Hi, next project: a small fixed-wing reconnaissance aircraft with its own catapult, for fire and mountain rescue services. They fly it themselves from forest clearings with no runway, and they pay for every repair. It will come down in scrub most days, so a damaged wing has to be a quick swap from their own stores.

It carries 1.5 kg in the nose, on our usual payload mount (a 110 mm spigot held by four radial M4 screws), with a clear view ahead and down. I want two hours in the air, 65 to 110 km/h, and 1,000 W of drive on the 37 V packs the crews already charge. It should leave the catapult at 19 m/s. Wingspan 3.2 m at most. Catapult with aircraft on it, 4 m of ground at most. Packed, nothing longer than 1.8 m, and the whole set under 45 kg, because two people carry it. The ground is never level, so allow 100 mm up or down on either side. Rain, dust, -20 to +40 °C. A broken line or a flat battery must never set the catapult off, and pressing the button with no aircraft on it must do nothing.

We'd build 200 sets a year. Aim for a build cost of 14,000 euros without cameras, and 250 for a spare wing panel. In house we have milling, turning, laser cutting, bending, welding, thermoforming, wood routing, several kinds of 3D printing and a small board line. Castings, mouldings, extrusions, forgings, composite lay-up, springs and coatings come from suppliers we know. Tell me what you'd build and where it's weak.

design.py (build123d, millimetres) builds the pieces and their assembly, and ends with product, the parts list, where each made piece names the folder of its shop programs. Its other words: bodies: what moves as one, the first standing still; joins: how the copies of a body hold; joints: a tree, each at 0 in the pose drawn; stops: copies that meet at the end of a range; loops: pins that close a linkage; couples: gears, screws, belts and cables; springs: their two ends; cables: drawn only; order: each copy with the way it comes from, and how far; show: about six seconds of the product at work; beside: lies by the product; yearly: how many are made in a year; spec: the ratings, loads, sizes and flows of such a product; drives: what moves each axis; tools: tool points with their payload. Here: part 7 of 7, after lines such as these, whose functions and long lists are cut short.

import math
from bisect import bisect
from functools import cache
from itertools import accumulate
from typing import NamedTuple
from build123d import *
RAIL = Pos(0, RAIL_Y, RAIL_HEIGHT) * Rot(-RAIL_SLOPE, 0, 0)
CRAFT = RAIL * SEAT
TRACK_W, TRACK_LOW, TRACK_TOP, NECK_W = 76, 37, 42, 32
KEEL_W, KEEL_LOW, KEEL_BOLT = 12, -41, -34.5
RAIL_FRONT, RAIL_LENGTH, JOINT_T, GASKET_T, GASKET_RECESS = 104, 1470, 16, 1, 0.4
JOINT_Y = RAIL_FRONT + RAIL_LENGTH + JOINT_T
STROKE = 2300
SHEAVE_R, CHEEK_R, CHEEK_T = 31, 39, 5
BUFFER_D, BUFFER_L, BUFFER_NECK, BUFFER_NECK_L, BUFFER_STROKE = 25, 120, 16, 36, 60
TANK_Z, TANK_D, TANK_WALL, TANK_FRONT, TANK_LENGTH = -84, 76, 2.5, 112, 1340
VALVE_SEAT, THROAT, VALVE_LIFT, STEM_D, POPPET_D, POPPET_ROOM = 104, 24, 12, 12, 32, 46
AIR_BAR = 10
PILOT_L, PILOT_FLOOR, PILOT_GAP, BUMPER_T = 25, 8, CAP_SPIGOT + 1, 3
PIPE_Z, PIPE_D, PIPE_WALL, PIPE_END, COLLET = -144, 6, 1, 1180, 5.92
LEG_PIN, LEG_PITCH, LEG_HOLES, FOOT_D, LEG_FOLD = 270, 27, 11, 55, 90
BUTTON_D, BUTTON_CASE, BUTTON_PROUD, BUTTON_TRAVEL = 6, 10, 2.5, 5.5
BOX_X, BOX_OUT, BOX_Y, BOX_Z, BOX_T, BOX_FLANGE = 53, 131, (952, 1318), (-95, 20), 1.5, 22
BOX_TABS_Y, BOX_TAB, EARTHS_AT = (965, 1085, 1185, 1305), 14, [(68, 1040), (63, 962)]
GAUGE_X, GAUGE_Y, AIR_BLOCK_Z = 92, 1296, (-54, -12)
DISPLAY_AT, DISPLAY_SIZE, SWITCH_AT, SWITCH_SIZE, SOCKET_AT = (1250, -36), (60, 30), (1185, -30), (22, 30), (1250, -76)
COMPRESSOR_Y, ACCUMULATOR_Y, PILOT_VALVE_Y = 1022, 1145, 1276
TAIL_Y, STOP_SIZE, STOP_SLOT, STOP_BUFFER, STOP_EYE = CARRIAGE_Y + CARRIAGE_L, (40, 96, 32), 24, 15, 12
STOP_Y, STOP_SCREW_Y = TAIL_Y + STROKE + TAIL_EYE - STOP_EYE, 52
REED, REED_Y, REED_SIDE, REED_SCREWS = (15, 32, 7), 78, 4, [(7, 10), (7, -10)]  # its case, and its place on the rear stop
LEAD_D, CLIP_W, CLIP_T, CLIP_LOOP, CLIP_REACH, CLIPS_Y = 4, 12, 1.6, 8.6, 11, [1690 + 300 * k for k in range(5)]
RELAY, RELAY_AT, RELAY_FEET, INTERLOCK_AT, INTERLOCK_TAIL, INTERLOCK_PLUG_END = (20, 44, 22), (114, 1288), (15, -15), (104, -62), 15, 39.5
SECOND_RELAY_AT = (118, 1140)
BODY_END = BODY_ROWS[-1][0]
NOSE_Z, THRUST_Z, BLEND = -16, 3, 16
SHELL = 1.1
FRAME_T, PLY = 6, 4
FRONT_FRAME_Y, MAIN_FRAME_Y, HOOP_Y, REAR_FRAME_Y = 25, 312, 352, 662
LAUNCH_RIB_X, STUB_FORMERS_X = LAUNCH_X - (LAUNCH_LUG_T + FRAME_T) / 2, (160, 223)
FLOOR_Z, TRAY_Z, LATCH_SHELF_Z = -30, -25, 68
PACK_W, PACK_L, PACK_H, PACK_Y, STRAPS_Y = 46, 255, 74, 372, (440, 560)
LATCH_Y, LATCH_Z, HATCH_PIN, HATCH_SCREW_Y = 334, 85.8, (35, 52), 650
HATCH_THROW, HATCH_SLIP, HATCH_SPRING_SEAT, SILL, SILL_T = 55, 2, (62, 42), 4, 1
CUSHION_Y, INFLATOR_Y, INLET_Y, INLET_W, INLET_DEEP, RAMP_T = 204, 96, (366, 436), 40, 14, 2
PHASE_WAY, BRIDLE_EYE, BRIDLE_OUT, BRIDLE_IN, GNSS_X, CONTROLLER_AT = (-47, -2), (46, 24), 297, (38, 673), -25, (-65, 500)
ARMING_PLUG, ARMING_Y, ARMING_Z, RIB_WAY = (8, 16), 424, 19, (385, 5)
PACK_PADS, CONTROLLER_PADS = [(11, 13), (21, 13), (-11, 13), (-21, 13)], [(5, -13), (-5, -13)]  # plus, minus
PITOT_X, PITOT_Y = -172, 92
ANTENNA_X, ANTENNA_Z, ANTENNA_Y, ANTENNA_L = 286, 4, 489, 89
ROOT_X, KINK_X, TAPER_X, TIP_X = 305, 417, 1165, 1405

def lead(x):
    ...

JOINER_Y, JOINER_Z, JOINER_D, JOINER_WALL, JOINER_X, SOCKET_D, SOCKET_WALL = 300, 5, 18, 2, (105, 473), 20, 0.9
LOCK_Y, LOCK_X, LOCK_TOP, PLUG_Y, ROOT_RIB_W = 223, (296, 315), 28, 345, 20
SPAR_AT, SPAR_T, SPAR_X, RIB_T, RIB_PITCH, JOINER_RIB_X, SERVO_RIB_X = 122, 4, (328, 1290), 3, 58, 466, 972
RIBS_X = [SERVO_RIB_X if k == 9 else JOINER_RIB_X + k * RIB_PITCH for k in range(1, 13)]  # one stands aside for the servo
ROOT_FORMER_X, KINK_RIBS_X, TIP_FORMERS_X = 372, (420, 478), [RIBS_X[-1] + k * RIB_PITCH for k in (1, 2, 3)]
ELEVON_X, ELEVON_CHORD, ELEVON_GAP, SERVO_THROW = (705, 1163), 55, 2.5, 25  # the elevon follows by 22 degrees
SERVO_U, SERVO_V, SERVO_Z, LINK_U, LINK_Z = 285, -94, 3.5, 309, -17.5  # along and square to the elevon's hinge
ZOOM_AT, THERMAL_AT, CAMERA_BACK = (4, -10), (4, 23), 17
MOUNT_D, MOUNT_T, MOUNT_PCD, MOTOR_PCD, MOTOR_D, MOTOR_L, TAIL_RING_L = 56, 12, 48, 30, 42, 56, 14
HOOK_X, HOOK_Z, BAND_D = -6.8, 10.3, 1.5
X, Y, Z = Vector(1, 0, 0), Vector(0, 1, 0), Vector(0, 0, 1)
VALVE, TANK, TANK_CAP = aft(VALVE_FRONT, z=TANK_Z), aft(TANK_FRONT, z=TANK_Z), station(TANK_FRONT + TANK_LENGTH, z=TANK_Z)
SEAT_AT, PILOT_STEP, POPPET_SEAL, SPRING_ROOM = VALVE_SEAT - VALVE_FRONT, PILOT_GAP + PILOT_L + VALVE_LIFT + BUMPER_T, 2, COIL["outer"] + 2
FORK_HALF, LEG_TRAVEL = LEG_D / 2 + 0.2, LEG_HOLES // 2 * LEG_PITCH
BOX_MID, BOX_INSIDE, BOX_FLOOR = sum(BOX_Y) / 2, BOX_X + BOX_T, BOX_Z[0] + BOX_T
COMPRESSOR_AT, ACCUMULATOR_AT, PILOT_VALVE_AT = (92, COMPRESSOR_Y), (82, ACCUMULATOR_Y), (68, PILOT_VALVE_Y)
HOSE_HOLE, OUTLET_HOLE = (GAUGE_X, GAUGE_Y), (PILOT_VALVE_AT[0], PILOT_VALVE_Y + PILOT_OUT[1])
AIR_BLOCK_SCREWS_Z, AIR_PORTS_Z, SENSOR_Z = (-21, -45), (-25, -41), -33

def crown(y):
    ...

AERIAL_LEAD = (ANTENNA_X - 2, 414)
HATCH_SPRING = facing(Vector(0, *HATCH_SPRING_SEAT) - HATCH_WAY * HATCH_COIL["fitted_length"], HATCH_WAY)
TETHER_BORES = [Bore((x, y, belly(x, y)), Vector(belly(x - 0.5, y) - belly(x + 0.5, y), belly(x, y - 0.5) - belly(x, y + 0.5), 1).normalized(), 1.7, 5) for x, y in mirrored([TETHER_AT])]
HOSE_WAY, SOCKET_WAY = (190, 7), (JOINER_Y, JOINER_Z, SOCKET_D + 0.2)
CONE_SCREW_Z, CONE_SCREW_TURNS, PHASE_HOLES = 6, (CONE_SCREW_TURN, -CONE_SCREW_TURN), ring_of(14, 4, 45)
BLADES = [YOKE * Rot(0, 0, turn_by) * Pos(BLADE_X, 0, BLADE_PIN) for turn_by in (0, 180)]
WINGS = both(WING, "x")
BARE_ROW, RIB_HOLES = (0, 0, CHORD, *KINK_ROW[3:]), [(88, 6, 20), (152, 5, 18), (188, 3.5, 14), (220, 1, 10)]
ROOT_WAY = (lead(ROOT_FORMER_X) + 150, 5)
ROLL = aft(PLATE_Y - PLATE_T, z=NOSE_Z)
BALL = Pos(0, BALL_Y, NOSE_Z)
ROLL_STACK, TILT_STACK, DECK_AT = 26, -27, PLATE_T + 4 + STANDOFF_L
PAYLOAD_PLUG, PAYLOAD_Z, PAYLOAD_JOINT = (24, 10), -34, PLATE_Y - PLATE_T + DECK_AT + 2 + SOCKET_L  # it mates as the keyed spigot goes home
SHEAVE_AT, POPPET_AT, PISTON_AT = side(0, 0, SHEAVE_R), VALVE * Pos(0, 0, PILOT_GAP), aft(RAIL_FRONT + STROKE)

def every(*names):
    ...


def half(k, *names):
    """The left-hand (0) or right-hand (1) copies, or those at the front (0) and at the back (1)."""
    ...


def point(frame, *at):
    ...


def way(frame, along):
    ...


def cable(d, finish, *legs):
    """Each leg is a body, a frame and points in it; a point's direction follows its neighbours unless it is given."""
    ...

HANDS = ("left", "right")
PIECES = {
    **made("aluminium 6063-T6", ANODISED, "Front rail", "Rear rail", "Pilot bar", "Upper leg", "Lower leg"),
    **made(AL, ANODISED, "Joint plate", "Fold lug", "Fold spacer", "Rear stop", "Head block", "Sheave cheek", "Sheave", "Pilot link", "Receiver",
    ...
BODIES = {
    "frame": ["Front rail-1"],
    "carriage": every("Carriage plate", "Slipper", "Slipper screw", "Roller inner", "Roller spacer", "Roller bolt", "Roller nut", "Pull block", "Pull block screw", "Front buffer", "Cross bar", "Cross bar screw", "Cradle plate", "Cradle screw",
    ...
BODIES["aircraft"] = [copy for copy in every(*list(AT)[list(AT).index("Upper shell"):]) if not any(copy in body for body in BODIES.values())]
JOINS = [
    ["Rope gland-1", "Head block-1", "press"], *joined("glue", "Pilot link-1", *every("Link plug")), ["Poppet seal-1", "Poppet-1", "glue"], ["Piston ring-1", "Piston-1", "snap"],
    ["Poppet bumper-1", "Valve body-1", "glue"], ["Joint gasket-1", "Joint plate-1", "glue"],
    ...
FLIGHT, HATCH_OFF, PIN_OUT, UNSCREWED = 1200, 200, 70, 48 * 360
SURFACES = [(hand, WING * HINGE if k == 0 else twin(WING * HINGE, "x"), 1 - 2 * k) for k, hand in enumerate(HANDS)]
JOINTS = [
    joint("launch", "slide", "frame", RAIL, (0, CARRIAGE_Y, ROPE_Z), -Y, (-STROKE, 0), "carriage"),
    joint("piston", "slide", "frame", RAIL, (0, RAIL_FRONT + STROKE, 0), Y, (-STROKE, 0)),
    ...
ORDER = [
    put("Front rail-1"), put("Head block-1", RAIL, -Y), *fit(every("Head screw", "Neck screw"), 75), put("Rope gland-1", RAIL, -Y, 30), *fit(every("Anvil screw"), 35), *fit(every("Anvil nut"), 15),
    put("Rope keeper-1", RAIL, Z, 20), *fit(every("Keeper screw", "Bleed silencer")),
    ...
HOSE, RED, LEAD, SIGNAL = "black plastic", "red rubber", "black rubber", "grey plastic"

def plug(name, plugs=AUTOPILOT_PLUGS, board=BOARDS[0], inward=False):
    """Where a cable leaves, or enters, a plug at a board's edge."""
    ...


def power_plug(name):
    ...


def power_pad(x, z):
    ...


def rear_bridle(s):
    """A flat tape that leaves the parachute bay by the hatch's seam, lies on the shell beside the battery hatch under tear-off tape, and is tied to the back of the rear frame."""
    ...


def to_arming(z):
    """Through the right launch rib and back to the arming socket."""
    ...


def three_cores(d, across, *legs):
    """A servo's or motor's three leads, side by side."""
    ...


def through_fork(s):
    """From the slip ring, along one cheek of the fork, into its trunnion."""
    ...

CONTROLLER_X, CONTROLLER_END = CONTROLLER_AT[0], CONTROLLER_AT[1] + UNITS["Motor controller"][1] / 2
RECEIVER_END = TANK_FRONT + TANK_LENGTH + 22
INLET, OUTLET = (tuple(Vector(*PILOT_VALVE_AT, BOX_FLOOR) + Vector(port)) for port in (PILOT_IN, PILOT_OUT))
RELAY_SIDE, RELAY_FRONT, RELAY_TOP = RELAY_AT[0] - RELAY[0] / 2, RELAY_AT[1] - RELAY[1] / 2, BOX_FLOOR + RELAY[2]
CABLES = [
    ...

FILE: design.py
    *[cable(d, finish, ("frame", RAIL, *points)) for d, finish, *points in (
        (PIPE_D, HOSE, (0, PIPE_END + 19, PIPE_Z, Y), (34, 1250, PIPE_Z + 4), (*OUTLET, Z)),
        (PIPE_D, HOSE, (*HOSE_HOLE, AIR_BLOCK_Z[0] - 19, -Z), (*HOSE_HOLE, -98, -Z), (85, 1335, -128, Y), (72, 1430, -104), (21, RECEIVER_END, TANK_Z, -X)),
        (PIPE_D, HOSE, (86, COMPRESSOR_Y + 40, BOX_FLOOR + 88, Vector(0, 0.9, 0.4)), (82, ACCUMULATOR_Y - 48, 1, Y), (84, ACCUMULATOR_Y + 52, 1, Y), (GAUGE_X, GAUGE_Y - 34, AIR_PORTS_Z[0], Y)),
        (3, SIGNAL, (119, GAUGE_Y, SENSOR_Z + 6, Z), (119, GAUGE_Y - 26, 2, -Y), (112, 1222, 2, -Y), (104, 1208, -14, -Z), (114, DISPLAY_AT[0] - 30, DISPLAY_AT[1] + 6, Y)),
        (PIPE_D, HOSE, (GAUGE_X, GAUGE_Y - 34, AIR_PORTS_Z[1], -Y), (GAUGE_X, INLET[1], AIR_PORTS_Z[1], -Y), (80, INLET[1] - 24, -62), (*INLET, Y)),
        (3, RED, (94, ACCUMULATOR_Y - 42, BOX_FLOOR + 96, Z), (96, 1116, 11, Y), (112, 1150, 4), (114, SWITCH_AT[0] - 11, SWITCH_AT[1] + 8, Y)),
        (3, LEAD, (70, ACCUMULATOR_Y - 42, BOX_FLOOR + 96, Z), (68, 1090, 11, -Y), (*EARTHS_AT[0], 8, -Y), (EARTHS_AT[1][0], EARTHS_AT[1][1] + 10, 8, -Y), (62, 960, -8, -Z), (76, COMPRESSOR_Y - 30, BOX_FLOOR + 45, Vector(0.7, 0, -0.7))),
        (3, LEAD, (70, ACCUMULATOR_Y - 42, BOX_FLOOR + 96, Z), (68, 1118, 11, Y), (66, 1205, 6), (63, 1250, -52), (63, PILOT_VALVE_Y + 7, BOX_FLOOR + 31, Y)),
        (3, RED, (120, SWITCH_AT[0] + 11, SWITCH_AT[1], Y), (120, DISPLAY_AT[0] - 30, DISPLAY_AT[1], Y)),
        (3, RED, (124, DISPLAY_AT[0] - 20, DISPLAY_AT[1] + 15, Z), (124, 1205, -4, -Y), (122, 1040, -6, -Y), (108, COMPRESSOR_Y - 30, BOX_FLOOR + 45, Vector(-0.7, 0, -0.7))),
        (2, LEAD, (116, DISPLAY_AT[0] - 24, DISPLAY_AT[1] + 15, Z), (104, 1206, 8, -Y), (80, 1150, 11, -Y), (70, ACCUMULATOR_Y - 42, BOX_FLOOR + 96, -Z)),
        (2, RED, (126, SWITCH_AT[0] + 6, SWITCH_AT[1] - 15, -Z), (125, 1212, -70), (121, SOCKET_AT[0] - 6, SOCKET_AT[1], Y)),
        (3, SIGNAL, (117, SOCKET_AT[0] - 3, SOCKET_AT[1], -X), (104, 1230, -70), (100, 1205, -45, Z), (98, 1200, 6), (100, 1150, 11, -Y), (102, ACCUMULATOR_Y - 20, BOX_FLOOR + 90, -Z)),
        (2, RED, (120, SOCKET_AT[0] - 4, SOCKET_AT[1] - 4, Vector(0, -0.8, -0.6)), (121, 1205, -86), (121, SECOND_RELAY_AT[1] + RELAY[1] / 2, -86, -Y)),
        *[(2, finish, (112, SECOND_RELAY_AT[1] + RELAY[1] / 2, z, Y), (109, RELAY_FRONT, z, Y)) for finish, z in ((RED, -86), (LEAD, -90))],
        (2, RED, (RELAY_SIDE, RELAY_FRONT + 4, -84, -X), (86, 1268, -70), (PILOT_VALVE_AT[0] + 10, PILOT_VALVE_Y + 7, BOX_FLOOR + 31, Y)),
        (2, LEAD, (RELAY_SIDE, RELAY_FRONT + 4, -76, -X), (78, 1264, -60, -X), (63, PILOT_VALVE_Y + 7, BOX_FLOOR + 31, Y)),
        *[(1.5, RED, (INTERLOCK_AT[0] + 1.5 * s, BOX_Y[1] - INTERLOCK_TAIL, INTERLOCK_AT[1], -Y), (RELAY_SIDE + 6 + 2 * s, RELAY_AT[1] + 2, RELAY_TOP, -Z)) for s in (1, -1)],
        *[(1.5, RED, (INTERLOCK_AT[0] + 1.5 * s, BOX_Y[1] - INTERLOCK_TAIL, INTERLOCK_AT[1] + 1.6, -Y), (110 + 1.5 * s, 1240, -60), (115 + 1.5 * s, 1172, -60),
           (SECOND_RELAY_AT[0] + 2 * s, SECOND_RELAY_AT[1] + 12, RELAY_TOP, -Z)) for s in (1, -1)],
        (1.5, LEAD, (-1, STOP_Y + REED_Y + REED[1] / 2, TRACK_TOP + STOP_SIZE[2] + 1.5 * REED[2], Y), (4, STOP_Y + REED_Y + REED[1] / 2 + 11, TRACK_TOP + STOP_SIZE[2] + REED[2]),
         (9, STOP_Y + REED_Y + REED[1] / 2, TRACK_TOP + STOP_SIZE[2] + 0.5 * REED[2], -Y)),
        (LEAD_D, LEAD, (INTERLOCK_AT[0], BOX_Y[1] + INTERLOCK_PLUG_END, INTERLOCK_AT[1], Y), (86, 1392, -58), (40, 1440, -50), (0, 1490, -46),
         *[(-36, JOINT_Y + y, -36, Y) for y in (-20, 20)], *[(-CLIP_REACH, y + k, KEEL_LOW - CLIP_T + CLIP_LOOP / 2, Y) for y in CLIPS_Y for k in (-CLIP_W, CLIP_W)],
         (-30, 2935, -32), (-43, 2950, 5, Z), (-42, 2950, 45), (-22, 2938, 72), (0, STOP_Y + REED_Y + REED[1] / 2, TRACK_TOP + STOP_SIZE[2] + REED[2] / 2, -Y)))],
    *[cable(d, finish, ("aircraft", CRAFT, *points)) for d, finish, *points in (
        *[(3.5, (RED, LEAD)[k % 2], power_pad(x, z), (1.3 * x, 638, 14, Z), (math.copysign(19 + 8 * (k % 2), x), 637, 40, Z), (math.copysign(19 + 8 * (k % 2), x), PACK_Y + PACK_L - 10, TRAY_Z + PACK_H + 4, -Y))
          for k, (x, z) in enumerate(PACK_PADS)],
        (3.5, LEAD, power_pad(*CONTROLLER_PADS[1]), (-19, 632, 21, -X), (-42, 633, 15), (-57, 610, 3, -Y), (CONTROLLER_X, CONTROLLER_END, -4, -Y)),
        (3.5, RED, power_pad(*CONTROLLER_PADS[0]), (-9, 632, 27, -X), (-42, 633, 21), (-58, 606, 13, -Y), (-72, 450, 12, -Y), *to_arming(10)),
        (3.5, RED, (CONTROLLER_X, 2 * CONTROLLER_AT[1] - CONTROLLER_END, 0, -Y), (-78, 435, 3), *to_arming(5)),
        *[(3, LEAD, (CONTROLLER_X + x / 2.5, CONTROLLER_END, -13 + z / 5, Y), *[(PHASE_WAY[0] + x / 6, y, PHASE_WAY[1] + z / 6, Y) for y in (REAR_FRAME_Y - 8, REAR_FRAME_Y + FRAME_T + 2)], (x - 14, 735, THRUST_Z + z / 2),
           (x, BODY_END - 14, THRUST_Z + z, Y), (x, BODY_END + MOUNT_T, THRUST_Z + z, Y)) for x, z in PHASE_HOLES[:3]],
        (2, SIGNAL, power_plug("throttle"), (14, 645, 47, -X), (-36, 643, 40), (-56, 610, 20, -Y), (CONTROLLER_X - 4, CONTROLLER_END, 2, -Y)),
        (3, SIGNAL, power_plug("modem"), (52, 638, 13, -Y), (67, 495, 5, -Y)),
        (3, SIGNAL, power_plug("autopilot"), (-52, 638, 15, -Y), (-53, 370, 12, -Y), (-53, 338, 14), plug("power", inward=True)),
        (14, "grey fabric", (0, INFLATOR_Y + 20, -44, Y), (0, CUSHION_Y - 75, -44, Y)),
        *[(1, "white fabric", tuple(b.seat(-5).position), (0.7 * b.at[0], 100, -52, Y), (0.55 * b.at[0], 100, -42, -Y), (0.55 * b.at[0], FRONT_FRAME_Y + FRAME_T, -40, -Y)) for b in TETHER_BORES],
        (3, SIGNAL, power_plug("payload"), (53, 636, 24, -Y), (53, 370, 20, -Y), (50, 320, -6), (51, 290, -9, -Y), (50, 70, -10, -Y), (38, 28, -10), (24, 14, -26), (12, 14, PAYLOAD_Z, -X)),
        *[(0.5, "white fabric", *rear_bridle(s)) for s in (1, -1)],
        (2.5, SIGNAL, plug("modem"), (58, 345, 14), (67, 415, 8, Y)),
        (2, SIGNAL, plug("receiver"), (GNSS_X, LATCH_Y, LATCH_SHELF_Z - 4, Z), (GNSS_X, LATCH_Y, LATCH_SHELF_Z, Z)),
        (2, RED, plug("backup"), (-6, 340, -14), (-50, 355, -10), (-67, 370, -14, Y)),
        (2, RED, plug("inflator"), (25, 327, -36, -Z), (28, 312, -48, -Y), (44, 276, -42, -Y), (44, 130, -42, -Y), (20, INFLATOR_Y, -44, -X)),
        (2, SIGNAL, plug("airspeed"), (-22, 332, -18), (-58, 326, -17), (-60, 300, -18, -Y), (-56, 231, -25, -Y)),
        (3, SIGNAL, plug("payload"), (-34, 327, -14), (-50, 320, -12), (-52, 290, -12, -Y), (-50, 70, -14, -Y), (-38, 28, -14), (-24, 19, -28), (-12, 20, PAYLOAD_Z, X)),
        (3, SIGNAL, (67, 415, -12, -Y), (56, 315, -12, -Y), (50, 70, -14, -Y), (38, 28, -14), (24, 19, -28), (12, 20, PAYLOAD_Z, -X)),
        *[(2.5, SIGNAL, (0.4 * x, -2, PAYLOAD_Z, X * (x / 30)), (0.85 * x, 4, PAYLOAD_Z + 7), (x, -5, NOSE_Z, -Y)) for x in (30, -30)],
        (4, "clear", (PITOT_X, PITOT_Y + 76, 0, Y), (-STUB_FORMERS_X[0], *HOSE_WAY, X), (-LAUNCH_RIB_X, *HOSE_WAY, X), (-70, 208, -2), (-56, 220, -20, -Z)),
        (3, "white fabric", (0, 286, 20, Y), (0, JOINER_Y - 5, JOINER_Z + 10.4, Y), (0, JOINER_Y + 5, JOINER_Z + 10.4, Y)),
        *[(1.8, LEAD, (67 + 6 * s, 415, 0, -Y), *([(84, 390, 3)] if s > 0 else [(56, 372, 0), (30, 365, 0, -X), (-60, 365, 2, -X)]), (s * LAUNCH_RIB_X, *RIB_WAY, X * s), (s * 262, *RIB_WAY, X * s),
           (s * 281, 404, 2), (s * AERIAL_LEAD[0], AERIAL_LEAD[1] + 4, 6.5), (s * ANTENNA_X, 444, ANTENNA_Z, Y), (s * ANTENNA_X, ANTENNA_Y - 19, ANTENNA_Z, Y)) for s in (1, -1)])],
    cable(1.5, "white fabric", ("aircraft", CRAFT, (0, 180, FLOOR_Z + 82, Z), (14, 205, 61, Y)), ("hatch", CRAFT, (10, 265, 68, Y), (0, 290, crown(290) - SHELL, Z))),
    *three_cores(1.2, Y, ("aircraft", CRAFT, plug("latch"), (24, 329, 51), (16.7, LATCH_Y, 56, -X))),
    *[core for k, s in enumerate((1, -1)) for core in (
        *three_cores(1.3, Z, ("aircraft", CRAFT, plug(f"{HANDS[k]} servo"), (s * 70, 338, 18), (s * LAUNCH_RIB_X, PLUG_Y, 6, X * s), (s * (ROOT_X - 16), PLUG_Y, JOINER_Z, X * s))),
        *three_cores(1.3, Z, ("aircraft", CRAFT * WINGS[k], (s * (ROOT_X + 14.6), PLUG_Y, JOINER_Z, X * s), (s * ROOT_FORMER_X, *ROOT_WAY),
                              *[(s * x, lead(x) + hole[0], hole[1]) for hole, ribs in ((RIB_HOLES[1], (*KINK_RIBS_X, *RIBS_X[1:8:2])), (RIB_HOLES[2], [SERVO_RIB_X])) for x in ribs]),
                     ("aircraft", CRAFT * SURFACES[k][1], (s * (SERVO_U - 16), SERVO_V, SERVO_Z, X * s))))],
    *[cable(1.5, SIGNAL, ("aircraft", CRAFT * ROLL, *points)) for points in (
        [(26, 16, 53, Y), (12, 31, 55), (2, 28, 48), (0, 21, ROLL_STACK + 12, -Z)], [(26, -16, 53, -Y), (12, -27, 54), (3, -26, 47), (8, -18, 45.6), (16, -5, 45.7, Y)],
        *[[(x, 0, 55, X * (-x / 22)), (x / 2, 0, 58), (x / 7, 0, DECK_AT + 4, -Z)] for x in (22, -22)])],
    cable(2.2, SIGNAL, through_fork(1), ("turret tilt", CRAFT * BALL, (ZOOM_AT[0] + 15, 0, 0, -X))),
    *three_cores(0.9, Z, through_fork(-1), ("turret tilt", CRAFT * BALL, (-17, 0, 0, X), (-12.5, 8, 0, Y), (TILT_STACK + 11.6, 15, 0, -X))),
    *[cable(1.2, SIGNAL, ("turret tilt", CRAFT * BALL, (ZOOM_AT[0] + 15, *start, X), *points)) for start, *points in (
        ((-8, 4), (24, -8, 11, Z), (THERMAL_AT[0] + 12, -8, 18, -X)), ((8, 5), (26.5, 11, 9, X)), ((8, -2), (25, 15, 0, Y), (20, 24, 3), (11, 20.5, 7, -X)))]]

product = {
    "name": "Fixed-wing reconnaissance aircraft on a pneumatic catapult", "yearly": 200, "pieces": PIECES, "bodies": BODIES, "joins": JOINS, "joints": JOINTS,
    "stops": [{"joint": name, "at": at, "between": between} for name, at, *between in (
        ("launch", 0, "Buffer plunger-1", "Anvil screw-1"), ("launch", -STROKE, "Tail block-1", "Rear buffer-1"), ("piston", -STROKE, "Piston-1", "Head block-1"),
        ("poppet", 0, "Poppet seal-1", "Valve body-1"), ("poppet", VALVE_LIFT, "Pilot piston-1", "Poppet bumper-1"), ("flight", 0, "Launch lug-1", "Left push shoe-1"),
        ("hatch", 0, "Parachute hatch-1", "Parachute sill-1"), ("arming plug", 0, "Arming plug-1", "Arming socket-1"),
        *[(f"{hand} leg", at, f"Upper leg-{k + 1}", stop) for k, hand in enumerate(HANDS) for at, stop in ((0, "Front leg plate-1"), (LEG_FOLD, "Rear leg plate-1"))],
        *[stop for k, hand in enumerate(HANDS) for stop in ((f"{hand} lower leg", -LEG_TRAVEL, half(k, "Foot plug")[0], half(k, "Leg bush")[2]), (f"{hand} lower leg", LEG_TRAVEL, *half(k, "Leg bush")[1:]))],
        *[(f"{hand} leg button", at, *half(k, "Leg button", "Button case")) for k, hand in enumerate(HANDS) for at in (0, BUTTON_TRAVEL)],
        *[(f"plunger {k + 1}", at, *half(k, "Buffer plunger", "Front buffer")) for k in (0, 1) for at in (0, BUFFER_STROKE)],
        *[(f"blade {k}", at, f"Blade-{k}", "Blade yoke-1") for k in (1, 2) for at in (0, 90)])],
    "loops": [{"between": [f"{hand} pushrod", f"{hand} elevon"], "at": point(CRAFT * hinge, sign * LINK_U, 0, LINK_Z), "axis": way(CRAFT * hinge, X)} for hand, hinge, sign in SURFACES],
    "couples": [{"follows": "piston", "drive": "launch", "ratio": 1, "cable": True}],
    "springs": [{"copy": "Poppet spring-1", "from": ["poppet", point(RAIL * POPPET_AT, 0, 0, PILOT_FLOOR)], "to": ["frame", point(RAIL * VALVE, 0, 0, PILOT_STEP)]},
                {"copy": "Hatch spring-1", "from": ["aircraft", point(CRAFT * HATCH_SPRING, 0, 0, 0)], "to": ["hatch", point(CRAFT, 0, *HATCH_SPRING_SEAT)]},
                {"copy": "Fold band-1", **{end: [f"blade {k + 1}", point(CRAFT * BLADES[k], HOOK_X, 0, HOOK_Z)] for k, end in enumerate(("from", "to"))}}],
    "drives": [{"joint": "launch", "by": ["Front rail-1", "Piston-1"], "rated": 1080, "peak": 1850, "speed": 19000},
               {"joint": "propeller", "by": ["Motor stator-1", "Motor bell-1"], "rated": 1.0, "peak": 1.4, "speed": 42000},
               {"joint": "turret roll", "by": ["Roll stator-1", "Roll rotor-1"], "rated": 0.25, "peak": 0.7, "speed": 120},
               {"joint": "turret tilt", "by": ["Tilt rotor-1", "Tilt stator-1"], "rated": 0.1, "peak": 0.28, "speed": 120},
               {"joint": "latch", "by": ["Latch servo case-1", "Latch servo spline-1"], "rated": 0.2, "peak": 0.5, "speed": 500},
               *[{"joint": f"{hand} servo", "by": half(k, "Wing servo case", "Wing servo crank"), "rated": 0.4, "peak": 0.9, "speed": 400} for k, hand in enumerate(HANDS)]],
    "tools": [{"on": "Nose ring-1", "at": point(CRAFT * BALL, 0, 0, 0), "payload_kg": 1.5}],
    "beside": every("Ground stake"),
    "cables": CABLES,
    "order": ORDER,
    "show": [{"move": {"lens cap": 200, "safety pin": PIN_OUT}, "seconds": 0.4}, {"move": {"launch": -STROKE, "sheave": round(-math.degrees(STROKE / SHEAVE_R))}, "seconds": 1.2}, {"move": {"left servo": SERVO_THROW, "right servo": -SERVO_THROW, "turret tilt": 30}, "seconds": 0.5},
             {"move": {"left servo": -10, "right servo": -10, "poppet": VALVE_LIFT}, "seconds": 0.4}, {"move": {"launch": 0, "sheave": 0}, "seconds": 0.5},
             {"move": {"flight": FLIGHT, "poppet": 0}, "seconds": 0.4, "steady": True}, {"move": {"blade 1": 90, "blade 2": 90, "propeller": 360}, "seconds": 0.5, "steady": True},
             {"move": {"propeller": 1800, "turret roll": 120, "turret tilt": 90, "left servo": -SERVO_THROW, "right servo": SERVO_THROW}, "seconds": 1.4, "steady": True},
             {"move": {"blade 1": 0, "blade 2": 0, "latch": 90, "turret roll": 0, "turret tilt": 0, "left servo": 0, "right servo": 0}, "seconds": 0.6}, {"move": {"hatch": HATCH_OFF}, "seconds": 0.4}],
    "spec": {"grams": 35500, "size": [2815, None, None], "volts": 37, "watts": 1000, "loads": [{"in": "Receiver-1", "bar": AIR_BAR}],
             "flows": [{"of": "air", "bar": AIR_BAR, "in": point(RAIL, 0, TANK_FRONT + 40, TANK_Z), "out": point(RAIL, 0, RAIL_FRONT - 5, 0), "open": {"poppet": VALVE_LIFT}, "shut": {"poppet": 0}, "bore": 16}]}}
